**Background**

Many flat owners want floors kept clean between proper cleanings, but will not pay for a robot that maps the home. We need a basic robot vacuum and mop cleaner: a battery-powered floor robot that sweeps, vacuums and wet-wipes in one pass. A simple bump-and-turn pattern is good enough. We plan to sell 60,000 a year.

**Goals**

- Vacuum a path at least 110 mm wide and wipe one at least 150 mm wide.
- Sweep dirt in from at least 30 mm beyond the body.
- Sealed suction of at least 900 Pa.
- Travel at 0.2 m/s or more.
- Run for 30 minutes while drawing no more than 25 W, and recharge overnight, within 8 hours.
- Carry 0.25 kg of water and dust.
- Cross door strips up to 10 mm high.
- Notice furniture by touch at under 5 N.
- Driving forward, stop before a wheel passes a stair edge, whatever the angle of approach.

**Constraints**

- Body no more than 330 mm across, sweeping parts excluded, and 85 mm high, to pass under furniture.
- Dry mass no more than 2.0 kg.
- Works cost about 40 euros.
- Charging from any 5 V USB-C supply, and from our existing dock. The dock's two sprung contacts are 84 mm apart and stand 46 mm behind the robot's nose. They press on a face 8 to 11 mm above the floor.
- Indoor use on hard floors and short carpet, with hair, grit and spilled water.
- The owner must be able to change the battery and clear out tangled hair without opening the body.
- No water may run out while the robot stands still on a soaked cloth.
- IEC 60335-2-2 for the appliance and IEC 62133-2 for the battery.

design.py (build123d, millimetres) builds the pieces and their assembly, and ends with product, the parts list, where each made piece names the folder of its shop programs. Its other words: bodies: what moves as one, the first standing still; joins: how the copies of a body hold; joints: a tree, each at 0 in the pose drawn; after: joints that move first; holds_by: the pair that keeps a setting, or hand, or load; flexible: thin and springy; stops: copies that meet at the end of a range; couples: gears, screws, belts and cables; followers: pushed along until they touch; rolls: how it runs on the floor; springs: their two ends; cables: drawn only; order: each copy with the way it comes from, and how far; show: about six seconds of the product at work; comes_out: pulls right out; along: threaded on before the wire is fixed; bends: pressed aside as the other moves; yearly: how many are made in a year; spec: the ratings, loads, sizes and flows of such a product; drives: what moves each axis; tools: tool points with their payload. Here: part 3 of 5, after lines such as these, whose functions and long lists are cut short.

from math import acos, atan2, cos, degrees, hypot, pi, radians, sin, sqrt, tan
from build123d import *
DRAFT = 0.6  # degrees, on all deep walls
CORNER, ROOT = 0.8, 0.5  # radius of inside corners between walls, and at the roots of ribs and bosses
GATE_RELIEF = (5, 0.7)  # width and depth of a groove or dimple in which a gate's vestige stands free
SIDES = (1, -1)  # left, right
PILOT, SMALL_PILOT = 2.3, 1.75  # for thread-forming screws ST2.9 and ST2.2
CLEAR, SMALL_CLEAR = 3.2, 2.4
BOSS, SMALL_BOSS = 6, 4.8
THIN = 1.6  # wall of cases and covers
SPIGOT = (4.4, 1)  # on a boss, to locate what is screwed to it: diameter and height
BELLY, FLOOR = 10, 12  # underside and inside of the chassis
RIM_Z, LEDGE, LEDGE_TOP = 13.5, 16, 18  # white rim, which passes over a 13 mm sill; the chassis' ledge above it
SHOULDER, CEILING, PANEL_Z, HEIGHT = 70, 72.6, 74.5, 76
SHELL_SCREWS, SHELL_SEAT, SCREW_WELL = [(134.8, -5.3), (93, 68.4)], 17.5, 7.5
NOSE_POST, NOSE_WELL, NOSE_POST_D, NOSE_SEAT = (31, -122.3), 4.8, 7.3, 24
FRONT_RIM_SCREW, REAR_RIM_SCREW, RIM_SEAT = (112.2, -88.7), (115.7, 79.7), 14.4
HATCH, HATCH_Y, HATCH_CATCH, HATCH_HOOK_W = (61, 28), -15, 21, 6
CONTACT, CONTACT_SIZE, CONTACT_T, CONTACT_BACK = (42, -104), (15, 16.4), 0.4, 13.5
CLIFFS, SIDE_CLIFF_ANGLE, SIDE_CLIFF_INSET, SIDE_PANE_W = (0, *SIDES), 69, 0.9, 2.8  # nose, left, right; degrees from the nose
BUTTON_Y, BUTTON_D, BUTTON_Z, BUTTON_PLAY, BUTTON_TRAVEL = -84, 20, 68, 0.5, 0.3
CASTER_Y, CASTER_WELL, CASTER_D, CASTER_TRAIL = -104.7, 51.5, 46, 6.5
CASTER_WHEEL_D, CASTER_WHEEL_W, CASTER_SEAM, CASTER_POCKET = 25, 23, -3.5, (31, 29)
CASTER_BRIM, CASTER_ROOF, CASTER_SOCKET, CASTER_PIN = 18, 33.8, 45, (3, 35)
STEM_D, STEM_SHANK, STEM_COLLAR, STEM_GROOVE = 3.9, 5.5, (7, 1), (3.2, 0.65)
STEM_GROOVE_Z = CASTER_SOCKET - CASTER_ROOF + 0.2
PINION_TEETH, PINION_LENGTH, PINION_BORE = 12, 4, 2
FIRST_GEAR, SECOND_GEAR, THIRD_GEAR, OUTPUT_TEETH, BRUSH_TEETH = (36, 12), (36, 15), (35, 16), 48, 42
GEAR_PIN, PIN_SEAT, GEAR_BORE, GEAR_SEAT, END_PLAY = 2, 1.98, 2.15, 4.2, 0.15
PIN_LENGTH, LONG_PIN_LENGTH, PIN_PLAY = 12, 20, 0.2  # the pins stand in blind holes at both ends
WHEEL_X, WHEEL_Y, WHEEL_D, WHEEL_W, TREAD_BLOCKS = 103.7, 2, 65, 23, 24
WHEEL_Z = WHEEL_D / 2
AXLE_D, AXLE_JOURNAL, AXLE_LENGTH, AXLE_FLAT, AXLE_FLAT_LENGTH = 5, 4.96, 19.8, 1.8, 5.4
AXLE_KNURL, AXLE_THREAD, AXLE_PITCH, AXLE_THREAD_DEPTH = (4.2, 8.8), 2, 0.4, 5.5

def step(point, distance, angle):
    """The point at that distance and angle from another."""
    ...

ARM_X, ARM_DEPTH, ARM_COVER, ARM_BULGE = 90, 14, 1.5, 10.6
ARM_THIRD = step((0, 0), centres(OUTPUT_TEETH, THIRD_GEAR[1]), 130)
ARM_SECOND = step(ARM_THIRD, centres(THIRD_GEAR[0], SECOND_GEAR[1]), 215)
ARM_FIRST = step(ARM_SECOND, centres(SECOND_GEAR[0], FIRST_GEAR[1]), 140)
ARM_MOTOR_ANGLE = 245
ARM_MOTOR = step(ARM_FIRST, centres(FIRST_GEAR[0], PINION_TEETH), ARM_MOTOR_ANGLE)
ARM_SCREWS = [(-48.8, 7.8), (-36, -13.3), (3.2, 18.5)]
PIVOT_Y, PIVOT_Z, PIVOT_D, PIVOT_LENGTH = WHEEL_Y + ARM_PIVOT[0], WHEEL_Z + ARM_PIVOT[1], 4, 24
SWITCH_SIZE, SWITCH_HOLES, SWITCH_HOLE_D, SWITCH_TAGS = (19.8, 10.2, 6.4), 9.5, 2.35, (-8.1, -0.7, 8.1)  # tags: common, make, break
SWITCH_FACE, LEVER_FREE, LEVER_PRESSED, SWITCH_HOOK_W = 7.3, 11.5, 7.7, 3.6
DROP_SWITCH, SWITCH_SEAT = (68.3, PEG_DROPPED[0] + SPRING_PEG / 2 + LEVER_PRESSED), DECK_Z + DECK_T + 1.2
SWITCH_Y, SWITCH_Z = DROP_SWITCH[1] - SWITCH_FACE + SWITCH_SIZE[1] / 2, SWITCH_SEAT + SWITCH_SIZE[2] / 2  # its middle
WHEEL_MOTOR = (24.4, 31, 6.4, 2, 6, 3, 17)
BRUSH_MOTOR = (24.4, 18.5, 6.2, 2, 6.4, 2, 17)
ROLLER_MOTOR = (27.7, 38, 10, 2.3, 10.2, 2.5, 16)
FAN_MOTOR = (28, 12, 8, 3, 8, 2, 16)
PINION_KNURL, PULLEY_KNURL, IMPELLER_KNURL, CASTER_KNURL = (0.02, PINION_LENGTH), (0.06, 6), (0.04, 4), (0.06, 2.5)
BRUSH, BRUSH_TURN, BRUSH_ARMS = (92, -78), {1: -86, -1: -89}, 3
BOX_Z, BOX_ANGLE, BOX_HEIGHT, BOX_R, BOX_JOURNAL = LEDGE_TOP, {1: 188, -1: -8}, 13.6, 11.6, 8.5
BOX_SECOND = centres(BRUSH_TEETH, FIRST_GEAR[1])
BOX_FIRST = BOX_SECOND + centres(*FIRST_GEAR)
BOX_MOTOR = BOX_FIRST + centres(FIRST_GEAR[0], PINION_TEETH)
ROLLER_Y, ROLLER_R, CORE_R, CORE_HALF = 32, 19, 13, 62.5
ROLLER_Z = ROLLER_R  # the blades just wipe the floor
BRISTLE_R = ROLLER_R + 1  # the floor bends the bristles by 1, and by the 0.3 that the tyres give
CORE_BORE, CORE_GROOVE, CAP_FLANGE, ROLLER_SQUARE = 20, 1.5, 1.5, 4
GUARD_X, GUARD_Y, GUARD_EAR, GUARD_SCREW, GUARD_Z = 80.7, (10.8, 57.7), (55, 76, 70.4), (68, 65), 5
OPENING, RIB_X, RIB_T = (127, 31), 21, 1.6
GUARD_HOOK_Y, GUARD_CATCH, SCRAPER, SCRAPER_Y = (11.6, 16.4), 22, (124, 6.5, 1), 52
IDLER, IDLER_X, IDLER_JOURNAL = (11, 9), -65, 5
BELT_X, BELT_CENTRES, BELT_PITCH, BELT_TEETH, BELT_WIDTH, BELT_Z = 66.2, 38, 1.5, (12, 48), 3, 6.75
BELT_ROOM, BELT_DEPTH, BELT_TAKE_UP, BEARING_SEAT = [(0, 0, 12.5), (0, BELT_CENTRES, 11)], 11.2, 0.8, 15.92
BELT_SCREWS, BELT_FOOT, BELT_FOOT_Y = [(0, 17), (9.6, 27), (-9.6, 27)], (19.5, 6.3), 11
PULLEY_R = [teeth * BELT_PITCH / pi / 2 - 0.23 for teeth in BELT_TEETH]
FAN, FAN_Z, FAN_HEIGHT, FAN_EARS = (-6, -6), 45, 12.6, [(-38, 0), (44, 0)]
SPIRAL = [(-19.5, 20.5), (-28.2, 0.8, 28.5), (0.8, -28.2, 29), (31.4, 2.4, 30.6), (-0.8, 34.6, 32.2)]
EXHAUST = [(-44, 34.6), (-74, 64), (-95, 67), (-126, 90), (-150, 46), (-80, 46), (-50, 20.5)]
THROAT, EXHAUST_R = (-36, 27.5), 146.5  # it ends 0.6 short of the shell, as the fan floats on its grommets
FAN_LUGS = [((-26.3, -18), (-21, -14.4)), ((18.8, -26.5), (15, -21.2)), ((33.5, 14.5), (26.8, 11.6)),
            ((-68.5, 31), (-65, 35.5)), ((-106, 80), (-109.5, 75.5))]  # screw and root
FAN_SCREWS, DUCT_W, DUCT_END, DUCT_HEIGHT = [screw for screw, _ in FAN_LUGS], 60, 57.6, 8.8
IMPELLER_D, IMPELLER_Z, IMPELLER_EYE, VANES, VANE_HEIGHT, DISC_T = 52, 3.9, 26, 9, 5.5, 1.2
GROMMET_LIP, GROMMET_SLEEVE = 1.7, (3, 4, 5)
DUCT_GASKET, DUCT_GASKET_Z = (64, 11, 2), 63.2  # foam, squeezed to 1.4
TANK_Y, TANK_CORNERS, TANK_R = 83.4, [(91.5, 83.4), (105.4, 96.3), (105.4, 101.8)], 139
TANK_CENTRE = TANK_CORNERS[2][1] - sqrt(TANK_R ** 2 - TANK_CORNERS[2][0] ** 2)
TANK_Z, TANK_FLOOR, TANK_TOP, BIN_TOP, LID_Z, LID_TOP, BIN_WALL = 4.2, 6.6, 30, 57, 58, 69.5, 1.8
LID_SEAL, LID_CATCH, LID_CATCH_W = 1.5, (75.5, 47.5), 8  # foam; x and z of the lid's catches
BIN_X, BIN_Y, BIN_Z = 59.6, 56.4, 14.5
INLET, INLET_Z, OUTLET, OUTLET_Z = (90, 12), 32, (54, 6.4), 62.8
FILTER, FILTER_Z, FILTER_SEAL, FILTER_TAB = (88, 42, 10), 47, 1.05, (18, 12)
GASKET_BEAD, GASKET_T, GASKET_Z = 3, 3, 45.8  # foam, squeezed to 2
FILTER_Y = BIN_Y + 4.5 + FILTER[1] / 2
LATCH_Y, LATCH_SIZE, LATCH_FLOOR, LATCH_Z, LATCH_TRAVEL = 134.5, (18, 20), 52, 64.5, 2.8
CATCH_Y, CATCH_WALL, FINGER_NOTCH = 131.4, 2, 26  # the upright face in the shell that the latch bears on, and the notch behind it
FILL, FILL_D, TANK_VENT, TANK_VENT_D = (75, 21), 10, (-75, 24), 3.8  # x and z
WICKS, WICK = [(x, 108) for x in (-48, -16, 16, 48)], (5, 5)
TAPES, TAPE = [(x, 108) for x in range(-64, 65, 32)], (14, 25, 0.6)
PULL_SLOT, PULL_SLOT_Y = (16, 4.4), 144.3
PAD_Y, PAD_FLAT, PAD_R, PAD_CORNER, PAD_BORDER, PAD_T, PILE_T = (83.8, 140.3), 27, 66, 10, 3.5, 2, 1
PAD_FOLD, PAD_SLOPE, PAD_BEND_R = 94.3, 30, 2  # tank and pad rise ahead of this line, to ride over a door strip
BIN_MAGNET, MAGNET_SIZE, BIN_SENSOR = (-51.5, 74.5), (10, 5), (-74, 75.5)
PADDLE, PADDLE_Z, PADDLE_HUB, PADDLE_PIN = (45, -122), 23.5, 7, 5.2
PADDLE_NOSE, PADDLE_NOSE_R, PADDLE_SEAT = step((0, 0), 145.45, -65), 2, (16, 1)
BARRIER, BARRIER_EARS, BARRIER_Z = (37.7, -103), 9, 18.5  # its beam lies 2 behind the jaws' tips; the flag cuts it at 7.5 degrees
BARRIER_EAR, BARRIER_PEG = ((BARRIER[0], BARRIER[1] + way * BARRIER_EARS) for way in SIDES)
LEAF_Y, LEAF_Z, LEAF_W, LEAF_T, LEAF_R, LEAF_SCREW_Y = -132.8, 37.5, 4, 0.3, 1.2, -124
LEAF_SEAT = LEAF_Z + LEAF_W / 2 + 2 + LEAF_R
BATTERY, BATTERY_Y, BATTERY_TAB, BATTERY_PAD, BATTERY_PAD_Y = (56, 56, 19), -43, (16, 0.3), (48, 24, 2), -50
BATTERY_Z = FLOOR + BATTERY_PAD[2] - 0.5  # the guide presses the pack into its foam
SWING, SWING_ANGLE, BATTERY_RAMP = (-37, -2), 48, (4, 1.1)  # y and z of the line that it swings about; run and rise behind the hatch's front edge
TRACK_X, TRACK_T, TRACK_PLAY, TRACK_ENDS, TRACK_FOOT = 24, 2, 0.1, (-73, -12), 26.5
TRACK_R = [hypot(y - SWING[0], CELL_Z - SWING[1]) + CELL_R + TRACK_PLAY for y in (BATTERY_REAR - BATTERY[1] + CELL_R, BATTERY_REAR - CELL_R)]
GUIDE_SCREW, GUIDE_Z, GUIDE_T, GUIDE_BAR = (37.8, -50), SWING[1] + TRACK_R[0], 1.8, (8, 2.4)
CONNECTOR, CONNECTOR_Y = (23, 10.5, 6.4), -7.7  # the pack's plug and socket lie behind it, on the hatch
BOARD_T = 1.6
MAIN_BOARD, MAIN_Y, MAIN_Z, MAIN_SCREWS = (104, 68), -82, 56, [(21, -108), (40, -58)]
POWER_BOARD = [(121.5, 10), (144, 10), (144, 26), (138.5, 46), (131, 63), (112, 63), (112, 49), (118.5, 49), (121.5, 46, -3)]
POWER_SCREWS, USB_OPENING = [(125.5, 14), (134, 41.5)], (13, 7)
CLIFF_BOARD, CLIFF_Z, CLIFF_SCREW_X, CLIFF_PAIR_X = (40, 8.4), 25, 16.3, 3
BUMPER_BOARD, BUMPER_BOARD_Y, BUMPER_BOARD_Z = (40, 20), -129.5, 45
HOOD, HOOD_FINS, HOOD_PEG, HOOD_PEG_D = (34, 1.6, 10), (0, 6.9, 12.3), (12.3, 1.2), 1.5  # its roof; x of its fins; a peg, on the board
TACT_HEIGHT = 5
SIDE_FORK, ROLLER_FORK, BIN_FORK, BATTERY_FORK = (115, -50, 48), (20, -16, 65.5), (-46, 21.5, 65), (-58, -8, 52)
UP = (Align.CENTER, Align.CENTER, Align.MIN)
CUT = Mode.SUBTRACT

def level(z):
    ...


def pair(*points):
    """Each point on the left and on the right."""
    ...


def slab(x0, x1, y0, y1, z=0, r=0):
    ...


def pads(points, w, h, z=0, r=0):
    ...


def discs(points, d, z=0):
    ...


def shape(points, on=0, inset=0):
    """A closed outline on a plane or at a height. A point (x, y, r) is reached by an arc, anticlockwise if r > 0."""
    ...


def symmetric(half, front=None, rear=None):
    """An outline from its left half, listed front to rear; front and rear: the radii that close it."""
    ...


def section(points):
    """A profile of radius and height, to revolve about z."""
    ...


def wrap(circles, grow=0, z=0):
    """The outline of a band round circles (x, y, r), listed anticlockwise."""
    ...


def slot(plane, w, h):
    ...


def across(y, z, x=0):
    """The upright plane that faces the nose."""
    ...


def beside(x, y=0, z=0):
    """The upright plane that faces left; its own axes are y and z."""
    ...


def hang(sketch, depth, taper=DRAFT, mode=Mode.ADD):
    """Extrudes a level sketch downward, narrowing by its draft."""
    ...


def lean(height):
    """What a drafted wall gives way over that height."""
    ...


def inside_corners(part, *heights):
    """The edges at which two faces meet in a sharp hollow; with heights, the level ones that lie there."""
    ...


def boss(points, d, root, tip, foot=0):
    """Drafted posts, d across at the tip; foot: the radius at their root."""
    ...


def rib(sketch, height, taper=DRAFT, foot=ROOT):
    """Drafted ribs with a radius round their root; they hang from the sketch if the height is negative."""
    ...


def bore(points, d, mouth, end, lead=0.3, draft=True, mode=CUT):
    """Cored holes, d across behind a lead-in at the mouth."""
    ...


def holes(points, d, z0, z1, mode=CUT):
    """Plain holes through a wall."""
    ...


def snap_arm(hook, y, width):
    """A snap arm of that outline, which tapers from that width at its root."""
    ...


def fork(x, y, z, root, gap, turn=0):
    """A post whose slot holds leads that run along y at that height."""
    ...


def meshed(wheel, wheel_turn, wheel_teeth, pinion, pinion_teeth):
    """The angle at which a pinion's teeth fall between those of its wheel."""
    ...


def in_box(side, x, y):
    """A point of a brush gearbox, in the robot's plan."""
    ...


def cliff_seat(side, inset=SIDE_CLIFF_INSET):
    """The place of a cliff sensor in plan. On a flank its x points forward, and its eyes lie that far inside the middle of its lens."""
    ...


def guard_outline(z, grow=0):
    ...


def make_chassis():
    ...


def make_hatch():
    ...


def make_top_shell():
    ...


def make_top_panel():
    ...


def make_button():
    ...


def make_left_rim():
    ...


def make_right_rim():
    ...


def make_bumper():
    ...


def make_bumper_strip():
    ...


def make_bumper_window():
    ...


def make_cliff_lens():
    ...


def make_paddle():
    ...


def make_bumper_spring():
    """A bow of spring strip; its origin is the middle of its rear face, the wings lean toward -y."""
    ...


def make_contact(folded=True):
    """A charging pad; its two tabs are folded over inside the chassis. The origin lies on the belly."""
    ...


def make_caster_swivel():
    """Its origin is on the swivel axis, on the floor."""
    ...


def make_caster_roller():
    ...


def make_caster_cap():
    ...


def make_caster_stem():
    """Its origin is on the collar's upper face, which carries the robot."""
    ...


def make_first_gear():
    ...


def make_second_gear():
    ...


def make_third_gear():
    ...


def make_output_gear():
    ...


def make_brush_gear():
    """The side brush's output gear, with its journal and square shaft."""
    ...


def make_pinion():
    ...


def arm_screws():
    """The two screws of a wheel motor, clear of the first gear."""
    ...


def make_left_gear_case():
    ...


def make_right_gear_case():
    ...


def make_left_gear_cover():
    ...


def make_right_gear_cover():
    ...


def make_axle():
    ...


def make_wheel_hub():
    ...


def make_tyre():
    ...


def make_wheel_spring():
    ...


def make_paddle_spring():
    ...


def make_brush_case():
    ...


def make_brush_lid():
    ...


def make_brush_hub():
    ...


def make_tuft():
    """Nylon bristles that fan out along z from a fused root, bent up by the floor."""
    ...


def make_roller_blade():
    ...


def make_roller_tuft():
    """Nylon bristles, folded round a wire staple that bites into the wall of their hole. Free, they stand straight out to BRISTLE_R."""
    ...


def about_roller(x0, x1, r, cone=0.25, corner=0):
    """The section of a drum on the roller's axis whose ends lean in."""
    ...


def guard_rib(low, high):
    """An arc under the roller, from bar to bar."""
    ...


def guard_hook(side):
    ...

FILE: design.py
def make_guard():
    axis, half = Axis((0, ROLLER_Y, ROLLER_Z), (1, 0, 0)), OPENING[0] / 2
    end_rim, hump, front, rear = half + 2.3, half + 4.3, ROLLER_Y - OPENING[1] / 2, ROLLER_Y + OPENING[1] / 2
    with BuildPart() as bars:  # the front one is a ramp
        hang(slab(-end_rim + 0.5, end_rim - 0.5, GUARD_Y[0], rear + 8, BELLY), BELLY - GUARD_Z, taper=12)
        ramp = [(GUARD_Y[0] + 0.3, BELLY), (front - 1, GUARD_Z), (GUARD_Y[0] - 1, GUARD_Z), (GUARD_Y[0] - 1, BELLY)]
        extrude(shape(ramp, beside(0)), amount=GUARD_X, both=True, mode=CUT)
    with BuildPart() as guard:
        for side in SIDES:  # humps over the roller's ends
            revolve(about_roller(*sorted((side * (half - 1), side * (end_rim + 0.5))), 16.5, 0.6), axis)
            revolve(about_roller(*sorted((side * (hump - 0.3), side * (GUARD_X + 0.2))), 16.2, 0.6), axis)
            revolve(about_roller(*sorted((side * (end_rim - 1), side * (hump + 1))), 15.45), axis)
        extrude(slab(-100, 100, 0, 100, BELLY), amount=30, mode=CUT)
        extrude(guard_outline(BELLY), amount=FLOOR - BELLY)
        add(bars.part)
        fillet(inside_corners(guard, BELLY).sort_by(Axis.Y)[-1], ROOT)
        hang(pads(pair((half + 1.2, ROLLER_Y + 4.5)), 2.4, 47, BELLY), 2.6, taper=5)  # the rims run on to the screws
        for side in SIDES:  # the ribs run out over both bars
            skid = [(front - 3.8, GUARD_Z + 3.4), (front - 1, GUARD_Z - 0.5), (front - 0.35, GUARD_Z - 0.5), (front - 0.35, GUARD_Z + 3.4)]
            extrude(shape(skid, beside(side * RIB_X)), amount=1.8, both=True)
        hang(pads(pair((RIB_X, rear + 3.6)), RIB_T, 6.4, GUARD_Z), 0.5, taper=5)
        hang(pads(pair((GUARD_SCREW[0], GUARD_SCREW[1] - 3.2)), 10.4, 16, BELLY, 5), 1.6, taper=15)
        # Room of the roller, its caps and the pulley case; the opening
        revolve(about_roller(-half - 0.4, half + 0.4, BRISTLE_R + 0.4, 0.6), axis, mode=CUT)
        revolve(about_roller(-half - 1.3, half + 1.3, CORE_R + 2.2, 0.4), axis, mode=CUT)
        for side in SIDES:
            revolve(about_roller(*sorted((side * (end_rim - 0.2), side * (GUARD_X - 1.1))), 14.35, 0.5, ROOT), axis, mode=CUT)
        extrude(slab(-half + 0.8, half - 0.8, front, rear, GUARD_Z - 3), amount=6, mode=CUT)
        extrude(slab(GUARD_X - 6, GUARD_X - 2, 48.2, 50.6, BELLY), amount=1, mode=CUT)  # nail notch
        for side in SIDES:
            extrude(shape(guard_rib((16.6, GUARD_Z + 0.2, 42), (18.6, GUARD_Z + 5.4, 32.3)), beside(side * RIB_X)), amount=RIB_T / 2, both=True)
        # Saddle and stop of the idler block, snap hooks, scraper groove
        extrude(pads([(IDLER_X - 6, ROLLER_Y)], 1.4, 9, ROLLER_Z - 14.8), amount=14.8 - IDLER[0] / 2 - 0.1, taper=0.52)
        extrude(pads([(IDLER_X - IDLER[1] - 1.1, ROLLER_Y)], 1.8, 8, ROLLER_Z - 14.8), amount=15, taper=DRAFT)
        for side in SIDES:
            add(snap_arm(guard_hook(side), sum(GUARD_HOOK_Y) / 2, GUARD_HOOK_Y[1] - GUARD_HOOK_Y[0]))
        extrude(pads([(0, SCRAPER_Y)], SCRAPER[0] + 0.2, SCRAPER[2] + 0.05, GUARD_Z - 1), amount=3, mode=CUT)
        holes(pair(GUARD_SCREW), 6.4, BELLY - 1.6, BELLY)
        holes(pair(GUARD_SCREW), CLEAR, BELLY, FLOOR)
    return guard.part


def make_scraper():
    with BuildPart() as scraper:
        extrude(pads([(0, 0)], *SCRAPER[:2], 0, 0.5), amount=SCRAPER[2])
    return scraper.part


# Belt drive

def pulley_outline(k, z):
    with BuildSketch(level(z)) as sketch:
        Circle(PULLEY_R[k])
        with PolarLocations(PULLEY_R[k] - 0.1, BELT_TEETH[k]):
            Circle(0.42, mode=CUT)
    return sketch.sketch


def make_motor_pulley():
    with BuildPart() as pulley:
        Cylinder(PULLEY_R[0] + 1.2, 2.5, align=UP)
        extrude(pulley_outline(0, 2.5), amount=BELT_WIDTH + 0.7)
        bore([(0, 0)], ROLLER_MOTOR[3], 0, BELT_WIDTH + 3.2, draft=False)
    return pulley.part


def make_roller_pulley():
    teeth, flange = BELT_Z - 0.25, BELT_Z + BELT_WIDTH + 0.2
    with BuildPart() as pulley:
        extrude(pulley_outline(1, teeth), amount=flange - teeth)
        revolve(section([(0, 0), (3.6, 0), (3.9, 0.4), (3.95, 2.8), (4.02, 3.1), (4.02, 6), (5, 6), (5, teeth), (5, flange),
                         (PULLEY_R[1] + 0.7, flange), (PULLEY_R[1] + 0.7, flange + 0.9),
                         (2, flange + 0.9), (2, BELT_DEPTH + 1.4), (0, BELT_DEPTH + 1.4)]))
        with BuildSketch(level(teeth)):
            Circle(PULLEY_R[1] - 2)
            Circle(5, mode=CUT)
        extrude(amount=2.3, mode=CUT)
        extrude(pads([(0, 0)], ROLLER_SQUARE + 0.25, ROLLER_SQUARE + 0.25, 0, 0.5), amount=8.5, taper=DRAFT, mode=CUT)
    return pulley.part


def make_belt_case():
    reach, height = BELT_FOOT
    with BuildPart() as case:
        hang(wrap(BELT_ROOM, 1.5, BELT_DEPTH), BELT_DEPTH)
        extrude(slab(-reach - 3.6, reach + 3.6, BELT_FOOT_Y, BELT_FOOT_Y + 2.4, height - 3.9), amount=BELT_DEPTH - height + 3.9)
        hang(wrap(BELT_ROOM, 0, BELT_DEPTH), BELT_DEPTH - THIN, mode=CUT)
        boss([(0, 0)], 19.4, THIN, 6)  # seat of a 688 bearing
        fillet(inside_corners(case, THIN), CORNER)
        bore([(0, 0)], BEARING_SEAT, 6, 1, draft=False)
        revolve(section([(0, 3.8), (BEARING_SEAT / 2, 3.8), (8.2, 6), (0, 6)]), mode=CUT)
        holes([(0, 0)], 13.6, 0, 1)
        boss(BELT_SCREWS, SMALL_BOSS - 0.2, THIN, BELT_DEPTH)
        bore(BELT_SCREWS, SMALL_PILOT, BELT_DEPTH, BELT_DEPTH - 7)
        with BuildSketch():  # the motor slides in these slots to tension the belt
            with Locations((0, BELT_CENTRES)):
                SlotCenterToCenter(BELT_TAKE_UP, ROLLER_MOTOR[2] + 0.2, rotation=90)
            with Locations(*pair((ROLLER_MOTOR[6] / 2, BELT_CENTRES))):
                SlotCenterToCenter(BELT_TAKE_UP, ROLLER_MOTOR[5] + 0.2, rotation=90)
        extrude(amount=THIN, mode=CUT)
        with BuildSketch(across(BELT_FOOT_Y + 2.4, height)):
            with Locations(*pair((reach, 0))):
                Circle(CLEAR / 2)
        extrude(amount=2.4, mode=CUT)
        extrude(across(BELT_FOOT_Y + SPIGOT[1] + 0.1, height) * discs(pair((reach, 0)), SPIGOT[0] + 0.2), amount=SPIGOT[1] + 0.1, mode=CUT)
    return case.part


def make_belt_cover():
    with BuildPart() as cover:
        extrude(wrap(BELT_ROOM, 1.5), amount=1.5)
        bore([(0, 0)], 4.2, 0, 1.5, draft=False)
        holes(BELT_SCREWS, SMALL_CLEAR, 0, 1.5)
    return cover.part


def make_belt():
    pulleys = [(0, 0, PULLEY_R[1]), (0, BELT_CENTRES, PULLEY_R[0])]
    with BuildPart() as belt:
        extrude(wrap(pulleys, 0.65), amount=BELT_WIDTH)
        extrude(wrap(pulleys), amount=BELT_WIDTH, mode=CUT)
    return belt.part


# Fan

def volute(z, grow=0):
    """Four widening arcs from the tongue, then the exhaust, which passes behind the right wheel to the shell's slots."""
    with BuildSketch(level(z)) as sketch:
        add(shape([*SPIRAL, *EXHAUST], 0, -grow))
        if grow:
            with Locations((-FAN[0], -FAN[1])):
                Circle(EXHAUST_R, mode=Mode.INTERSECT)
    return sketch.sketch


def fan_lugs(z):
    with BuildSketch(level(z)) as sketch:
        for screw, root in FAN_LUGS:
            add(wrap([(*screw, SMALL_BOSS / 2), (*root, SMALL_BOSS / 2 + 0.5)]))
    return sketch.sketch


def make_fan_housing():
    with BuildPart() as room:
        hang(volute(FAN_HEIGHT), FAN_HEIGHT - THIN)
        fillet(room.edges().group_by(Axis.Z)[0], CORNER)
    with BuildPart() as housing:
        extrude(volute(0, THIN), amount=FAN_HEIGHT, taper=DRAFT)
        extrude(fan_lugs(0), amount=FAN_HEIGHT, taper=DRAFT)
        extrude(shape([(-27.6, 19.6), (-26.8, 11.8), (-22, 19.6)]), amount=FAN_HEIGHT, taper=DRAFT)  # behind the tongue
        for x, y in FAN_EARS:
            extrude(wrap([(x, y, 5.6), (x / 2, y, 9)]), amount=THIN)
        add(room.part, mode=CUT)
        bore(FAN_SCREWS, SMALL_PILOT, FAN_HEIGHT, FAN_HEIGHT - 7)
        holes(FAN_EARS, 6.5, 0, THIN)
        holes([(0, 0)], FAN_MOTOR[2] + 0.1, 0, THIN)
        holes(pair((FAN_MOTOR[6] / 2, 0)), SMALL_CLEAR, 0, THIN)
    return housing.part


def duct_plan(z, inset=0, mouth=0):
    half, eye = DUCT_W / 2, IMPELLER_EYE / 2 + 6
    return shape(symmetric([(eye * 0.95, -eye * 0.31), (half, 28), (half, DUCT_END + inset + mouth)], front=eye), z, inset)


def make_fan_lid():
    """Closes the spiral, and is the floor of the duct."""
    with BuildPart() as lid:
        with BuildSketch():
            add(volute(0, THIN))
            add(fan_lugs(0))
            add(duct_plan(0, -1.2))
        extrude(amount=THIN)
        with BuildSketch(level(THIN)):  # bead that locates the duct
            add(duct_plan(0, -1.2))
            add(duct_plan(0, -0.1, 2), mode=CUT)
            add(slab(-GATE_RELIEF[0] / 2, GATE_RELIEF[0] / 2, -DUCT_W, 0), mode=CUT)  # open at the duct's gate
        extrude(amount=0.8)
        bore([(0, 0)], IMPELLER_EYE + 3.6, 0, THIN, draft=False)
        holes(FAN_SCREWS, SMALL_CLEAR, 0, THIN)
        for x, y, z in (ROLLER_FORK, BIN_FORK):
            add(fork(x - FAN[0], y - FAN[1], z - FAN_Z - FAN_HEIGHT, THIN, 2.2))
    return lid.part


def duct_room():
    with BuildPart() as room:
        extrude(duct_plan(0, THIN, 2), amount=DUCT_HEIGHT - THIN, taper=DRAFT)
        fillet([e for e in room.edges().group_by(Axis.Z)[-1] if e.center().Y < DUCT_END], CORNER)
    return room.part


def make_duct():
    with BuildPart() as duct:
        extrude(duct_plan(0), amount=DUCT_HEIGHT, taper=DRAFT)
        fillet([e for e in duct.edges().group_by(Axis.Z)[-1] if e.center().Y < DUCT_END - 1], 2.5)
        add(duct_room(), mode=CUT)
    return duct.part


def make_duct_gasket():
    with BuildPart() as gasket:
        extrude(pads([(0, 0)], *DUCT_GASKET[:2], 0, 2), amount=DUCT_GASKET[2])
        extrude(slot(Plane.XY, *OUTLET), amount=DUCT_GASKET[2], mode=CUT)
    return gasket.part


def make_impeller():
    r, eye = IMPELLER_D / 2, IMPELLER_EYE / 2
    top = DISC_T + VANE_HEIGHT
    with BuildSketch(level(DISC_T)) as vane:
        SlotArc(RadiusArc(step((0, 0), eye - 0.5, 0), step((0, 0), r - 1, -48), 20, mode=Mode.PRIVATE), 1.4)
    with BuildPart() as impeller:
        revolve(section([(0, 0), (r, 0), (r, DISC_T), (7, DISC_T), (3.2, 4.6, -5), (2.4, top), (0, top)]))
        blade = extrude(vane.sketch, amount=VANE_HEIGHT, taper=1, mode=Mode.PRIVATE)
        with PolarLocations(0, VANES):
            add(blade)
        bore([(0, 0)], FAN_MOTOR[3], 0, FAN_MOTOR[4] - IMPELLER_Z, draft=False)
    return impeller.part


def make_impeller_shroud():
    r, eye = IMPELLER_D / 2, IMPELLER_EYE / 2
    with BuildPart() as shroud:
        revolve(section([(eye + 0.6, 0), (r - 0.3, 0), (r - 0.2, -0.9), (r + 0.8, -0.9), (r + 0.8, DISC_T),
                         (eye + 1.3, DISC_T), (eye + 1.2, 3.2), (eye, 3.2), (eye, 0.6)]))
    return shroud.part


# Cartridge

def tank_plan(z, inset=0):
    return shape(symmetric(TANK_CORNERS, rear=TANK_R), z, inset)


def bin_plan(z, inset=0):
    return shape(symmetric([(BIN_X, BIN_Y), (BIN_X, TANK_Y), *TANK_CORNERS], rear=TANK_R), z, inset)


def pad_plan(z, inset=0):
    centre = (PAD_FLAT, PAD_Y[1] - PAD_R)
    corner = centre[0] + sqrt(PAD_R ** 2 - (PAD_Y[0] - centre[1]) ** 2)
    with BuildSketch(level(z)) as sketch:
        add(shape(symmetric([(corner, PAD_Y[0]), (PAD_FLAT, PAD_Y[1], PAD_R)]), inset=inset))
        fillet(sketch.vertices().group_by(Axis.Y)[0], PAD_CORNER - inset)
    return sketch.sketch


def pull_slot(z, inset=0):
    return slot(Plane((0, PULL_SLOT_Y, z)), PULL_SLOT[0] - 2 * inset, PULL_SLOT[1] - 2 * inset)


def tank_ramp(lift):
    """The wedge under the tank's front edge."""
    foot, run = PAD_FOLD - 0.5, PAD_FOLD - TANK_Y
    with BuildPart() as wedge:
        outline = [(foot, TANK_Z + lift), (foot - run, TANK_Z + lift + run * tan(radians(PAD_SLOPE))), (foot - run, 0), (foot, 0)]
        extrude(shape(outline, beside(0)), amount=120, both=True)
    return wedge.part


def rear_band(profile, width):
    """A profile of distance from the bin's rear wall and height, drawn along that wall at the lid's two rear catches."""
    with BuildPart() as band:
        add(Pos(0, TANK_CENTRE) * revolve(section([(TANK_R + out, z) for out, z in profile]), mode=Mode.PRIVATE))
        hang(pads(pair((LID_CATCH[0], 130)), width, 30, LID_Z + 2), 20, mode=Mode.INTERSECT)
    return band.part


def make_tank():
    inset = lean(BIN_TOP - TANK_TOP)
    with BuildPart() as room:
        hang(tank_plan(TANK_TOP, inset + BIN_WALL + 0.2), TANK_TOP - TANK_FLOOR)
        add(tank_ramp(TANK_FLOOR - TANK_Z), mode=CUT)
        fillet(room.edges() - room.edges().group_by(Axis.Z)[-1], CORNER)
    with BuildPart() as tank:
        hang(tank_plan(TANK_TOP, inset), TANK_TOP - TANK_Z)
        chamfer([e for e in tank.edges().group_by(Axis.Z)[0] if e.center().Y > TANK_Y + 2], 1.8)
        add(tank_ramp(0), mode=CUT)
        add(room.part, mode=CUT)
        with BuildSketch(level(TANK_Z)):  # shallow field between rim and pad
            add(tank_plan(0, 6.5))
            add(pad_plan(0, 2), mode=CUT)
            add(slab(-110, 110, TANK_Y, 99), mode=CUT)
            add(slab(-18, 18, TANK_Y, 160), mode=CUT)
        extrude(amount=0.8, mode=CUT)
        # Pull slot; drip holes, baffles, fill hole and seat of the vent valve
        extrude(slab(-PULL_SLOT[0] / 2 - 1.3, PULL_SLOT[0] / 2 + 1.3, PULL_SLOT_Y - 3.5, PULL_SLOT_Y + 4.2, TANK_FLOOR), amount=2.4)
        extrude(pull_slot(TANK_Z, 0.35), amount=3, mode=CUT)
        holes(WICKS, WICK[0] - 0.3, TANK_Z, TANK_FLOOR)
        rib(pads(pair((32, 112)), 1.5, 36, TANK_FLOOR), TANK_TOP - TANK_FLOOR, taper=0.52)
        for (x, z), d in ((FILL, FILL_D), (TANK_VENT, TANK_VENT_D)):
            extrude(across(TANK_Y + 4, z, x) * discs([(0, 0)], d), amount=4, mode=CUT)
    return tank.part


def make_bin():
    """The dust bin; its rear floor is the top of the tank."""
    spigot = lean(BIN_TOP - TANK_TOP) + BIN_WALL + 0.35
    with BuildPart() as room:
        hang(bin_plan(BIN_TOP, BIN_WALL), BIN_TOP - BIN_Z - BIN_WALL)
        extrude(slab(-120, 120, TANK_Y - 0.4 - BIN_WALL, 160, BIN_Z), amount=TANK_TOP + BIN_WALL - BIN_Z, taper=DRAFT, mode=CUT)
        fillet(room.edges() - room.edges().group_by(Axis.Z)[-1] - inside_corners(room), CORNER)
    with BuildPart() as body:
        hang(bin_plan(BIN_TOP), BIN_TOP - BIN_Z)
        extrude(slab(-120, 120, TANK_Y - 0.4, 160, BIN_Z), amount=TANK_TOP - BIN_Z, taper=DRAFT, mode=CUT)
        fillet(inside_corners(body, TANK_TOP), ROOT)
        add(room.part, mode=CUT)
        with BuildSketch(level(TANK_TOP - 1.5)):
            add(tank_plan(0, spigot))
            add(tank_plan(0, spigot + 1.2), mode=CUT)
        extrude(amount=1.5)
        extrude(slot(across(BIN_Y + 3, INLET_Z), *INLET), amount=4, mode=CUT)
        boss([BIN_MAGNET], MAGNET_SIZE[0] + 2.8, BIN_Z + BIN_WALL, BIN_Z + BIN_WALL + 2.5, ROOT)
        holes([BIN_MAGNET], MAGNET_SIZE[0] + 0.2, BIN_Z + BIN_WALL, BIN_Z + BIN_WALL + 2.5)
        barb = [(-0.3, 0), (1.1, 0), (1.1, 0.5), (-0.3, 3.2)]  # for the lid's four tabs
        for side in SIDES:
            extrude(shape([(TANK_Y - out, z) for out, z in barb], beside(side * LID_CATCH[0], 0, LID_CATCH[1])), amount=LID_CATCH_W / 2, both=True)
        add(rear_band([(out, LID_CATCH[1] + z) for out, z in barb], LID_CATCH_W + 0.2))
    return body.part


def make_bin_lid():
    wall, spigot, ceiling, (x, catch) = 3.2, 3.5, LID_TOP - THIN, LID_CATCH
    w, length, depth = FILTER[0] + 2 * FILTER_SEAL, FILTER[1] + 2 * FILTER_SEAL, FILTER[2]
    with BuildPart() as room:
        extrude(bin_plan(LID_Z - spigot, wall), amount=ceiling - LID_Z + spigot, taper=DRAFT)
        fillet(room.edges() - room.edges().group_by(Axis.Z)[0] - inside_corners(room), CORNER)
    with BuildPart() as shaft:
        extrude(pads([(0, FILTER_Y)], w, length, FILTER_Z), amount=ceiling - FILTER_Z, taper=DRAFT)
        fillet(shaft.edges() - shaft.edges().group_by(Axis.Z)[0], CORNER)
    with BuildPart() as pocket:
        hang(pads([(0, LATCH_Y)], LATCH_SIZE[0] + 0.5, LATCH_SIZE[1] + 0.5, LID_TOP), LID_TOP - LATCH_FLOOR)
        fillet(pocket.edges() - pocket.edges().group_by(Axis.Z)[-1], CORNER)
    with BuildPart() as lid:
        extrude(bin_plan(LID_Z), amount=LID_TOP - LID_Z, taper=DRAFT)
        hang(bin_plan(LID_Z, BIN_WALL + 0.2), spigot)
        add(room.part, mode=CUT)
        # Tabs that snap over the bin's barbs; a fingernail lifts the front ones off, and the lid swings up on the rear ones
        add(rear_band([(-0.5, LID_Z), (0.4, LID_Z), (0.55, catch - 3.5), (1.55, catch - 3.5), (1.7, LID_Z), (1.65, LID_Z + 2), (-0.5, LID_Z + 2)],
                      LID_CATCH_W + 6))
        extrude(pads(pair((x, 130)), LID_CATCH_W + 0.6, 30, catch - 0.1), amount=3.4, mode=CUT)
        extrude(pads(pair((x, TANK_Y - 0.6)), LID_CATCH_W + 6, 2.2, LID_Z), amount=2, taper=DRAFT)
        hang(pads(pair((x, TANK_Y - 1.05)), LID_CATCH_W + 6, 1.3, LID_Z), LID_Z - catch + 3.5)
        extrude(pads(pair((x, TANK_Y - 1.05)), LID_CATCH_W + 0.6, 2, catch - 0.1), amount=3.4, mode=CUT)
        # The filter's shaft, with ribs for it to stop on, and the outlet
        rib(pads([(0, FILTER_Y)], w + 3.3, length + 2.7, ceiling, 2.2), FILTER_Z - ceiling, foot=CORNER)
        add(shaft.part, mode=CUT)
        rib(pads(pair((w / 2 - 8, FILTER_Y)), 1.3, length + 0.5, ceiling), FILTER_Z + depth - ceiling, taper=0.52)
        extrude(slot(across(BIN_Y + 4.5, OUTLET_Z, FAN[0]), *OUTLET), amount=5, taper=-DRAFT, mode=CUT)
        # Pocket of the latch, with a groove for its gate, and the notch for its thumb piece
        back = LATCH_Y + LATCH_SIZE[1] / 2
        rib(pads([(0, LATCH_Y)], LATCH_SIZE[0] + 3.8, LATCH_SIZE[1] + 3.8, ceiling, CORNER + THIN), LATCH_FLOOR - THIN - ceiling, foot=CORNER)
        hang(pads([(0, LATCH_Y - LATCH_SIZE[1] / 2)], GATE_RELIEF[0] + 2 * THIN, 3.8 + 2 * GATE_RELIEF[1], ceiling, 1), ceiling - LATCH_Z + LATCH_TRAVEL + 1 + THIN)
        extrude(slab(-13, 13, back + 1.1, back + 3.3, LID_Z), amount=ceiling - LID_Z)
        add(pocket.part, mode=CUT)
        hang(pads([(0, LATCH_Y - LATCH_SIZE[1] / 2)], GATE_RELIEF[0], 0.5 + 2 * GATE_RELIEF[1], LID_TOP, 0.5), LID_TOP - LATCH_Z + LATCH_TRAVEL + 1, mode=CUT)
        hang(slab(-8.8, 8.8, LATCH_Y, 160, LID_TOP), LID_TOP - LATCH_Z + LATCH_TRAVEL + 2, mode=CUT)
        holes([(0, LATCH_Y)], 5.5, LATCH_FLOOR - THIN, LATCH_FLOOR)
    return lid.part


def make_lid_seal():
    with BuildPart() as seal:
        extrude(bin_plan(0), amount=LID_SEAL)
        extrude(bin_plan(0, BIN_WALL + 0.2), amount=LID_SEAL, mode=CUT)
    return seal.part


def make_latch():
    """Its origin is on the spring's seat."""
    w, length = LATCH_SIZE
    catch, end, foot = CATCH_Y - 0.1 - LATCH_Y, length / 2 + 5, LATCH_FLOOR - THIN - LATCH_Z
    with BuildPart() as latch:
        extrude(pads([(0, 0)], w, length, 0, CORNER), amount=2)
        hang(pads([(0, 0)], w, length, 0, CORNER), 7)
        extrude(pads([(0, 0)], w - 3, length - 2.6, -7), amount=7, taper=DRAFT, mode=CUT)
        fillet(inside_corners(latch), CORNER)
        # Thumb piece: a finger presses it down, and draws the cartridge out by its lip
        hang(slab(-8.4, 8.4, length / 2 - 0.5, end, 2), 4, taper=0.52)
        extrude(slab(-8.4, 8.4, end - 2, end, 2), amount=5, taper=1)
        tip = CEILING - 0.3 - LATCH_Z
        nose = [(catch - 6.4, 2), (catch + 0.05, 2), (catch, tip - 0.3), (catch - 0.3, tip), (catch - 1, tip), (catch - 6.3, tip - 2.9)]
        for side in SIDES:  # two noses, upright behind, with a lead-in of 29 degrees
            extrude(shape(nose, beside(side * 5)), amount=1.1, both=True)
        boss([(0, 0)], 5, 0, foot)
        bore([(0, 0)], SMALL_PILOT, foot, foot + 12)
    return latch.part


def make_fill_plug():
    r = FILL_D / 2
    with BuildPart() as plug:
        revolve(section([(0, -1.4), (r + 2.5, -1.4), (r + 2.5, 0), (r + 0.25, 0), (r + 0.25, 2.2), (r + 0.5, 2.6),
                         (r - 0.4, 4), (r - 1.6, 4), (r - 1.6, 0), (0, 0)]))
        extrude(slab(r, r + 8, -2.5, 2.5, -1.4, 1), amount=1.2)  # pull tab
    return plug.part


def make_wick():
    with BuildPart() as wick:
        Cylinder(WICK[0] / 2, WICK[1], align=UP)
    return wick.part


def make_flap():
    with BuildPart() as flap:
        extrude(pads([(0, 0)], INLET[0] + 4, INLET[1] + 8, 0, 2), amount=0.5)
    return flap.part


def make_gasket():
    """A narrow bead round each air window, tied by two webs."""
    with BuildPart() as gasket:
        with BuildSketch():
            add(pads([(FAN[0] + way * 20, (INLET_Z + OUTLET_Z) / 2 - GASKET_Z) for way in SIDES], GASKET_BEAD, OUTLET_Z - INLET_Z))
            for centre, (w, h) in (((0, INLET_Z - GASKET_Z), INLET), ((FAN[0], OUTLET_Z - GASKET_Z), OUTLET)):
                with Locations(centre):
                    SlotOverall(w + 2 * GASKET_BEAD, h + 2 * GASKET_BEAD)
                    SlotOverall(w, h, mode=CUT)
        extrude(amount=GASKET_T)
    return gasket.part


def pad_halves(inset, thickness):
    """A flat layer of the pad, behind and ahead of its fold."""
    with BuildPart() as flat:
        extrude(pad_plan(0, inset), amount=thickness)
    return [flat.part.split(across(PAD_FOLD, 0), keep) for keep in (Keep.BOTTOM, Keep.TOP)]


def turned_up(inset, thickness, radius):
    """A layer of the pad, with its front margin folded up about that inside radius."""
    hinge = Axis((0, PAD_FOLD, thickness + radius), (-1, 0, 0))
    rear, front = pad_halves(inset, thickness)
    with BuildPart() as layer:
        add(rear)
        revolve(rear.faces().sort_by(Axis.Y)[0], hinge, PAD_SLOPE)
        add(front.rotate(hinge, PAD_SLOPE))
    return layer.part


def make_mop_pad():
    return turned_up(0, PAD_T, PAD_BEND_R)


def make_mop_pile():
    return turned_up(PAD_BORDER, PILE_T, PAD_BEND_R + PAD_T)


def make_battery_pad():
    with BuildPart() as pad:
        extrude(pads([(0, 0)], *BATTERY_PAD[:2], 0, 3), amount=BATTERY_PAD[2])
    return pad.part


def battery_way():
    """The side view of the room that the pack sweeps: its front cell's arc, its back as it slides in at a slant, and its rear cell's arc."""
    (front, rear), back = TRACK_R, BATTERY_Z + BATTERY[2] + TRACK_PLAY - SWING[1]
    slant = 90 - SWING_ANGLE
    crest = SWING[0] + (back - front * sin(radians(slant))) / cos(radians(slant))
    return shape([step(SWING, front, 180), (*step(SWING, front, 102), -front), (SWING[0] - 4, GUIDE_Z), (crest, GUIDE_Z),
                  step(SWING, rear, slant + degrees(acos(back / rear))), (*step(SWING, rear, 0), -rear)], beside(0))


def make_battery_guide():
    """The roof of the battery's bay, with two tracks under it. It stays in the robot when the pack is changed."""
    (x, y), (bar, thick), (front, rear) = GUIDE_SCREW, GUIDE_BAR, TRACK_ENDS
    edge, notch = TRACK_X + 2.5, FAN[1] - FAN_MOTOR[0] / 2 - 2
    with BuildPart() as guide:
        hang(pads(pair((TRACK_X, (front + rear) / 2)), TRACK_T, rear - front, GUIDE_Z), GUIDE_Z - TRACK_FOOT)
        extrude(battery_way(), amount=edge, both=True, mode=CUT)
        with BuildSketch(level(GUIDE_Z)):
            add(slab(-edge, edge, front - 1, rear + 1, r=1.5))
            add(slab(2.5 - TRACK_X, TRACK_X - 2.5, notch, rear + 5, r=3), mode=CUT)  # clears the fan's motor
        extrude(amount=GUIDE_T)
        extrude(slot(Plane((0, y, GUIDE_Z)), 2 * x + bar, bar), amount=thick)
        holes(pair(GUIDE_SCREW), CLEAR, GUIDE_Z, GUIDE_Z + thick)
        bore(pair(GUIDE_SCREW), SPIGOT[0] + 0.2, GUIDE_Z, GUIDE_Z + SPIGOT[1] + 0.1, lead=0.2)
    return guide.part


def make_felt_washer():
    with BuildPart() as washer:
        Cylinder(BOX_JOURNAL / 2 + 3.2, 1, align=UP)
        Hole(BOX_JOURNAL / 2)
    return washer.part


# Bare circuit boards

def make_main_board():
    with BuildPart() as board:
        extrude(pads([(0, 0)], *MAIN_BOARD, 0, 3), amount=BOARD_T)
        holes([(x, y - MAIN_Y) for x, y in pair(*MAIN_SCREWS)], CLEAR, 0, BOARD_T)
    return board.part


def make_power_board():
    with BuildPart() as board:
        extrude(shape(POWER_BOARD), amount=BOARD_T)
        holes(POWER_SCREWS, SMALL_CLEAR, 0, BOARD_T)
    return board.part


def make_cliff_board():
    with BuildPart() as board:
        extrude(pads([(0, 0)], *CLIFF_BOARD), amount=BOARD_T)
        holes(pair((CLIFF_SCREW_X, 0)), SMALL_CLEAR, 0, BOARD_T)
    return board.part


def make_bumper_board():
    with BuildPart() as board:
        extrude(pads([(0, 0)], *BUMPER_BOARD), amount=BOARD_T)
        holes(pair(HOOD_PEG), HOOD_PEG_D + 0.2, 0, BOARD_T)
    return board.part


# Bought parts

def screw(d, length, head, height, point):
    """A pan head screw with a cross recess."""
    with BuildPart() as part:
        revolve(section([(0, -length), (d / 2 - 0.4 * point, -length), (d / 2, point - length), (d / 2, 0), (head / 2, 0),
                         (head / 2, height / 2), (0.3 * head, height), (0, height)]))
        with BuildSketch(level(height)):
            Rectangle(0.5 * head, 0.12 * head)
            Rectangle(0.12 * head, 0.5 * head)
        extrude(amount=-height / 2, mode=CUT)
    return part.part


def tapping_screw(d, length):
    return screw(d, length, *{2.2: (4.2, 1.8), 2.9: (5.5, 2.4)}[d], 0.8 * d)


def machine_screw(d, length):
    return screw(d, length, *{2: (4, 1.6), 2.5: (5, 2.1), 3: (5.6, 2.4)}[d], 0.3)


def dowel(d, length):
    with BuildPart() as pin:
        Cylinder(d / 2, length, align=UP)
        chamfer(pin.edges().filter_by(GeomType.CIRCLE), d / 10)
    return pin.part


def make_caster_axle():
    (d, length), (rise, knurl) = CASTER_PIN, CASTER_KNURL
    with BuildPart() as axle:
        add(dowel(d, length))
        extrude(discs([(0, 0)], d + rise, length - knurl - d / 10), amount=knurl)
    return axle.part


def ring(inside, outside, height):
    with BuildPart() as part:
        Cylinder(outside / 2, height, align=UP)
        Hole(inside / 2)
    return part.part


def make_clip():
    with BuildPart() as clip:
        Cylinder(3.5, 0.6, align=UP)
        Hole(STEM_GROOVE[0] / 2)
        extrude(slab(0, 4, -1.35, 1.35), amount=0.6, mode=CUT)
    return clip.part


def motor_case(motor, encoder=False):
    """A can motor without its armature; the shaft leaves the face at z = 0."""
    d, length, nose, shaft, _, thread, spacing = motor
    with BuildPart() as case:
        revolve(section([(0, -length), (d / 2 - 0.5, -length), (d / 2, 0.5 - length), (d / 2, -0.6),
                         (d / 2 - 0.6, 0), (nose / 2, 0), (nose / 2, 1.4), (0, 1.4)]))
        if encoder:  # Hall board with its socket
            extrude(discs([(0, 0)], d - 1, -length - 1.6), amount=1.6)
            extrude(pads([(9.6, 0)], 4, 9, -length - 6), amount=4.4)
        else:  # terminals
            extrude(pads(pair((d / 2 - 3.5, 0)), 0.6, 2.4, -length - 2.5), amount=2.5)
        holes([(0, 0)], shaft + 0.06, -length - 2, 2)
        holes(pair((spacing / 2, 0)), thread, -4, 0)
    return case.part


def motor_shaft(motor, knurl, encoder=False):
    _, length, _, shaft, reach, _, _ = motor
    tail = length + (4.8 if encoder else 0)
    with BuildPart() as rotor:
        extrude(discs([(0, 0)], shaft, -tail), amount=tail + reach)
        extrude(discs([(0, 0)], shaft + knurl[0], reach - knurl[1]), amount=knurl[1])
        chamfer(rotor.edges().group_by(Axis.Z)[-1], 0.2)
        if encoder:  # magnet disc
            extrude(discs([(0, 0)], 13, -tail), amount=2.5)
    return rotor.part


def make_battery():
    """Three 18500 cells, 18.4 x 50, in a sleeve, with the protection board across their ends and a pull tab under the rear one."""
    length, width, height = BATTERY
    with BuildPart() as pack:
        with BuildSketch(beside(0, 0, height / 2)):
            with GridLocations((width - height) / 2, 0, 3, 1):
                Circle(height / 2)
            add(slab((height - width) / 2, (width - height) / 2, -height / 2, height / 2 - 2))
        extrude(amount=length / 2, both=True)
        extrude(slab(-BATTERY_TAB[0] / 2, BATTERY_TAB[0] / 2, 0, width / 2), amount=BATTERY_TAB[1])
    return pack.part


def make_battery_socket():
    """The robot's half of a JST SM in-line connector; its mouth faces +x."""
    length, width, height = CONNECTOR
    with BuildPart() as socket:
        extrude(slab(-length / 2, 4, -width / 2, width / 2), amount=height)
        extrude(slab(-3, 4, 1 - width / 2, width / 2 - 1, 1), amount=height - 2, mode=CUT)
    return socket.part


def make_battery_plug():
    """The pack's half, with the latch that a thumb presses."""
    length, width, height = CONNECTOR
    with BuildPart() as plug:
        extrude(slab(-3, length / 2, 1 - width / 2, width / 2 - 1, 1), amount=height - 2)
        extrude(slab(5, 6.5, -2, 2, height - 1), amount=1)
        extrude(slab(0, length / 2 - 1, -2, 2, height), amount=1.2)
    return plug.part

def make_filter():
    w, length, depth = FILTER
    with BuildPart() as element:
        extrude(pads([(0, 0)], w, length, 0.6), amount=depth - 0.6)
        extrude(pads([(0, 0)], w - 4, length - 4, 0.6), amount=depth, mode=CUT)
        folds = [((w - 2) * (k / 22 - 0.5), 1 if k % 2 else depth - 1.6) for k in range(23)]
        extrude(shape(folds + [(x, z + 1.2) for x, z in folds[::-1]], Plane.XZ), amount=length / 2 - 1, both=True)
    return element.part


def make_filter_mesh():
    w, length, _ = FILTER
    with BuildPart() as mesh:
        extrude(pads([(0, 0)], w, length), amount=0.6)
        extrude(pads([(0, length / 2 - 0.3)], FILTER_TAB[0], 0.6), amount=-FILTER_TAB[1])  # pull tab
    return mesh.part


def make_filter_edge():
    w, length, depth = FILTER
    with BuildPart() as edge:
        extrude(pads([(0, 0)], w + 2 * FILTER_SEAL, length + 2 * FILTER_SEAL, 1, CORNER), amount=depth - 2)
        extrude(pads([(0, 0)], w, length, 1), amount=depth - 2, mode=CUT)
    return edge.part


def make_switch_body():
    """A lever microswitch on its side. Its origin is between its holes; the lever lies toward -y."""
    length, depth, height = SWITCH_SIZE
    back = depth - SWITCH_FACE
    with BuildPart() as body:
        extrude(slab(-length / 2, length / 2, -SWITCH_FACE, back), amount=height / 2, both=True)
        extrude(slab(-8.3, -8, -SWITCH_FACE, -4), amount=1.8, both=True, mode=CUT)
        holes(pair((SWITCH_HOLES / 2, 0)), SWITCH_HOLE_D, -height / 2, height / 2)
        extrude(pads([(x, back + 1.7) for x in SWITCH_TAGS], 0.5, 3.4), amount=0.8, both=True)
    return body.part


def make_switch_lever():
    tip, root = SWITCH_SIZE[0] / 2, -SWITCH_FACE - 0.5
    with BuildPart() as lever:
        extrude(shape([(-8.3, -4), (-8.3, root), (tip, -LEVER_FREE), (tip, 0.3 - LEVER_FREE), (-8, root + 0.25), (-8, -4)]), amount=1.8, both=True)
    return lever.part


def make_vent_valve():
    """A duckbill; its flange lies on z = 0, and air passes toward +z."""
    r = TANK_VENT_D / 2 + 0.15
    with BuildPart() as valve:
        revolve(section([(0, 7), (r, 7), (r, 0), (r + 1.2, 0), (r + 1.2, -0.8), (r - 1, -0.8), (r - 1, 3.2), (0, 3.2)]))
        for side in SIDES:
            extrude(shape([(side * 0.4, 7), (side * 3, 7), (side * 3, 2)], Plane.XZ), amount=3, both=True, mode=CUT)
    return valve.part


def make_light_barrier():
    """A slotted photo-interrupter whose jaws point to +x; it has an ear on each side."""
    ear = BARRIER_EARS
    with BuildPart() as barrier:
        extrude(pads([(0, 0)], 9, 6), amount=10)
        extrude(slab(-2, 5, -3, 3, PADDLE_Z - BARRIER_Z - 2.2), amount=4.4, mode=CUT)
        extrude(pads([(0, 0)], 6, 2 * ear + 6, 0, 2), amount=THIN)
        holes([(0, -ear), (0, ear)], SMALL_CLEAR, 0, THIN)
    return barrier.part


def make_bin_sensor():
    with BuildPart() as reed:
        Box(14, 3.5, 4, align=UP)
    return reed.part


def make_magnet():
    with BuildPart() as magnet:
        Cylinder(MAGNET_SIZE[0] / 2, MAGNET_SIZE[1], align=UP)
    return magnet.part


def make_start_switch():
    with BuildPart() as body:
        Box(6, 6, 3.5, align=UP)
        holes([(0, 0)], 3.6, 2 - BUTTON_TRAVEL, 3.5)
    return body.part


def make_start_plunger():
    with BuildPart() as plunger:
        extrude(discs([(0, 0)], 3.5, 2), amount=TACT_HEIGHT - 2)
    return plunger.part


def make_rocker_switch():
    with BuildPart() as rocker:
        extrude(pads([(0, 0)], 19, 12.7, -11), amount=11)
        extrude(pads([(0, 0)], 21, 15), amount=2)
        extrude(shape([(-8.3, 2), (8.3, 2), (8.3, 5), (0, 3.4), (-8.3, 3)], Plane.XZ), amount=5, both=True)
        extrude(pads(pair((3.5, 0)), 0.8, 4.8, -17.1), amount=6.1)
        extrude(pads(pair((9, 0)), 3, 8, -10), amount=10, mode=CUT)
        for side in SIDES:  # snap wings
            extrude(shape([(side * x, z) for x, z in [(8.7, -10), (9.5, -10), (10.1, -2.4), (10.1, -1.9), (9.5, -1.9),
                                                      (9.5, -0.8), (8.9, -0.8)]], Plane.XZ), amount=3, both=True)
    return rocker.part


def make_grommet():
    with BuildPart() as grommet:
        revolve(section([(2, -GROMMET_LIP), (4.4, -GROMMET_LIP), (4.4, 0), (3.25, 0), (3.25, THIN), (4.4, THIN),
                         (4.4, THIN + GROMMET_LIP), (2, THIN + GROMMET_LIP)]))
    return grommet.part


def make_eyelet():
    with BuildPart() as eyelet:
        extrude(pull_slot(-0.4), amount=0.4)
        extrude(pull_slot(0, 0.4), amount=2.9)
        extrude(pull_slot(-0.4, 0.75), amount=2.9, mode=CUT)
    return eyelet.part


def make_tape():
    with BuildPart() as tape:
        Box(*TAPE, align=UP)
    return tape.part


# Places

def at(x, y, z, turn=0):
    return Location((x, y, z), (0, 0, turn))


def from_below(x, y, z):
    return Location((x, y, z), (180, 0, 0))


def along_x(way, x, y, z, turn=0):
    """A piece's z points left (way 1) or right; its x is turned from y toward z."""
    return Plane((x, y, z), x_dir=(0, cos(radians(turn)), sin(radians(turn))), z_dir=(way, 0, 0)).location


def along_y(x, y, z):
    return Location((x, y, z), (-90, 0, 0))


def on_arm(side, point, z, turn=0):
    return along_x(side, side * (ARM_X + z), WHEEL_Y + point[0], WHEEL_Z + point[1], turn)


def on_box(side, point, z, turn=0, flip=0):
    return at(*in_box(side, *point), BOX_Z + z, BOX_ANGLE[side] + turn) * Rot(flip, 0, 0)


def on_belt(point, z, turn=0):
    return along_x(1, BELT_X + z, ROLLER_Y + point[0], ROLLER_Z + point[1], turn)


def on_fan(point, z):
    return at(FAN[0] + point[0], FAN[1] + point[1], FAN_Z + z)


def train(stages, turn):
    """The angle of each gear that meshes, from the output back to the motor; stages: (place, wheel teeth, pinion teeth)."""
    turns = [turn]
    for (place, teeth, _), (following, _, pinion) in zip(stages, stages[1:]):
        turns.append(meshed(place, turns[-1], teeth, following, pinion))
    return turns


O = (0, 0)
ARM_STAGES = [(O, OUTPUT_TEETH, 0), (ARM_THIRD, *THIRD_GEAR), (ARM_SECOND, *SECOND_GEAR), (ARM_FIRST, *FIRST_GEAR), (ARM_MOTOR, 0, PINION_TEETH)]
BOX_STAGES = [(O, BRUSH_TEETH, 0), ((BOX_SECOND, 0), *FIRST_GEAR), ((BOX_FIRST, 0), *FIRST_GEAR), ((BOX_MOTOR, 0), 0, PINION_TEETH)]
ARM_TURNS = train(ARM_STAGES, 0)
BOX_TURNS = {side: train(BOX_STAGES, BRUSH_TURN[side] - BOX_ANGLE[side]) for side in SIDES}
BELT_MOTOR, BOX_LID = (0, BELT_CENTRES), BOX_HEIGHT + THIN
CASTER_AXLE = (CASTER_Y + CASTER_TRAIL, CASTER_WHEEL_D / 2)
PADDLE_TOP, PAD_TOP = PADDLE_Z + PADDLE_HUB / 2 + 0.2, PILE_T + PAD_T

if __name__ == "__main__":
    short_screw, nose_screw, long_screw, fan_screw = (tapping_screw(*size) for size in ((2.2, 6.5), (2.2, 9.5), (2.9, 9.5), (2.9, 13)))
    m2, m3, hub_screw, roller_motor_screw = (machine_screw(*size) for size in ((2, 4), (3, 5), (AXLE_THREAD, 6), (2.5, 5)))
    gear_pin, long_pin, pivot_pin = dowel(GEAR_PIN, PIN_LENGTH), dowel(GEAR_PIN, LONG_PIN_LENGTH), dowel(PIVOT_D, PIVOT_LENGTH)
    bush, washer = ring(AXLE_D, 8, 4), ring(3.2, 7, 0.5)
    pinion, first_gear, second_gear, third_gear, output_gear = make_pinion(), make_first_gear(), make_second_gear(), make_third_gear(), make_output_gear()
    wheel_motor, wheel_shaft = motor_case(WHEEL_MOTOR, encoder=True), motor_shaft(WHEEL_MOTOR, PINION_KNURL, encoder=True)
    brush_motor, brush_shaft = motor_case(BRUSH_MOTOR), motor_shaft(BRUSH_MOTOR, PINION_KNURL)
    axle, hub, tyre, wheel_spring, switch, lever = make_axle(), make_wheel_hub(), make_tyre(), make_wheel_spring(), make_switch_body(), make_switch_lever()
    brush_case, brush_lid, brush_gear, brush_hub, tuft, felt = make_brush_case(), make_brush_lid(), make_brush_gear(), make_brush_hub(), make_tuft(), make_felt_washer()
    blade, bristles, contact, paddle, paddle_spring = make_roller_blade(), make_roller_tuft(), make_contact(), make_paddle(), make_paddle_spring()
    barrier, grommet, wick, tape = make_light_barrier(), make_grommet(), make_wick(), make_tape()
    cliff_lens, cliff_board = make_cliff_lens(), make_cliff_board()
    origin, roller = Location(), at(0, ROLLER_Y, ROLLER_Z)
    brushes = [at(side * BRUSH[0], BRUSH[1], 0, BRUSH_TURN[side]) for side in SIDES]
    switch_seats = [Location((side * DROP_SWITCH[0], DROP_SWITCH[1], SWITCH_Z), (0, 90 - 90 * side, 0)) for side in SIDES]
    wheel_face = WHEEL_X - WHEEL_W / 2 - ARM_X

    assembly = Compound(children=[
        origin * make_chassis(),  # Chassis-1
        at(0, HATCH_Y, BELLY) * make_hatch(),  # Hatch-1
        origin * make_top_shell(),  # Top shell-1
        at(0, 0, PANEL_Z) * make_top_panel(),  # Top panel-1
        at(0, BUTTON_Y, BUTTON_Z) * make_button(),  # Button-1
        origin * make_left_rim(),  # Left rim-1
        origin * make_right_rim(),  # Right rim-1
        *[from_below(*p, SHELL_SEAT) * long_screw for p in pair(*SHELL_SCREWS)],  # Shell screw
        *[from_below(*p, NOSE_SEAT) * nose_screw for p in pair(NOSE_POST)],  # Nose screw
        *[from_below(*p, RIM_SEAT) * long_screw for p in pair(FRONT_RIM_SCREW) + pair(REAR_RIM_SCREW)],  # Rim screw
        *[at(*p, BELLY) * contact for p in pair(CONTACT)],  # Charging pad
        *[cliff_seat(side, 0) * at(0, 0, LEDGE) * cliff_lens for side in CLIFFS],  # Cliff lens

        origin * make_bumper(),  # Bumper-1
        origin * make_bumper_strip(),  # Bumper strip-1
        origin * make_bumper_window(),  # Bumper window-1
        at(0, LEAF_Y, LEAF_Z) * make_bumper_spring(),  # Bumper spring-1
        at(0, LEAF_SCREW_Y, LEAF_SEAT + LEAF_T) * short_screw,  # Spring screw-1
        *[Location((side * PADDLE[0], PADDLE[1], PADDLE_Z), (0, 90 - 90 * side, 0)) * paddle for side in SIDES],  # Paddle
        *[along_y(x, y, PADDLE_Z) * paddle_spring for x, y in pair((PADDLE[0] + PADDLE_SEAT[0], PADDLE[1] + PADDLE_SEAT[1]))],  # Paddle spring
        *[at(*p, PADDLE_TOP) * washer for p in pair(PADDLE)],  # Washer
        *[at(*p, PADDLE_TOP + 0.5) * short_screw for p in pair(PADDLE)],  # Paddle screw
        *[at(side * BARRIER[0], BARRIER[1], BARRIER_Z, 90 - 90 * side) * barrier for side in SIDES],  # Light barrier
        *[at(*p, BARRIER_Z + THIN) * short_screw for p in pair(BARRIER_EAR)],  # Barrier screw

        at(0, CASTER_Y, 0) * make_caster_swivel(),  # Caster swivel-1
        at(0, CASTER_Y, CASTER_ROOF) * make_caster_stem(),  # Caster stem-1
        at(0, CASTER_Y, CASTER_ROOF + STEM_GROOVE_Z + 0.02) * make_clip(),  # Caster clip-1
        along_x(1, CASTER_SEAM, *CASTER_AXLE) * make_caster_roller(),  # Caster roller-1
        along_x(-1, CASTER_SEAM, *CASTER_AXLE) * make_caster_cap(),  # Caster cap-1
        along_x(1, -CASTER_PIN[1] / 2, *CASTER_AXLE) * make_caster_axle(),  # Caster axle-1

        on_arm(1, O, 0) * make_left_gear_case(),  # Left gear case-1
        on_arm(-1, O, 0) * make_right_gear_case(),  # Right gear case-1
        on_arm(1, O, 0) * make_left_gear_cover(),  # Left gear cover-1
        on_arm(-1, O, 0) * make_right_gear_cover(),  # Right gear cover-1
        *[on_arm(side, p, ARM_COVER) * short_screw for side in SIDES for p in ARM_SCREWS],  # Cover screw
        *[on_arm(side, ARM_MOTOR, -ARM_DEPTH, ARM_MOTOR_ANGLE - 90) * wheel_motor for side in SIDES],  # Wheel motor
        *[on_arm(side, ARM_MOTOR, -ARM_DEPTH) * wheel_shaft for side in SIDES],  # Wheel motor shaft
        *[on_arm(side, p, THIN - ARM_DEPTH) * m3 for side in SIDES for p in arm_screws()],  # Wheel motor screw
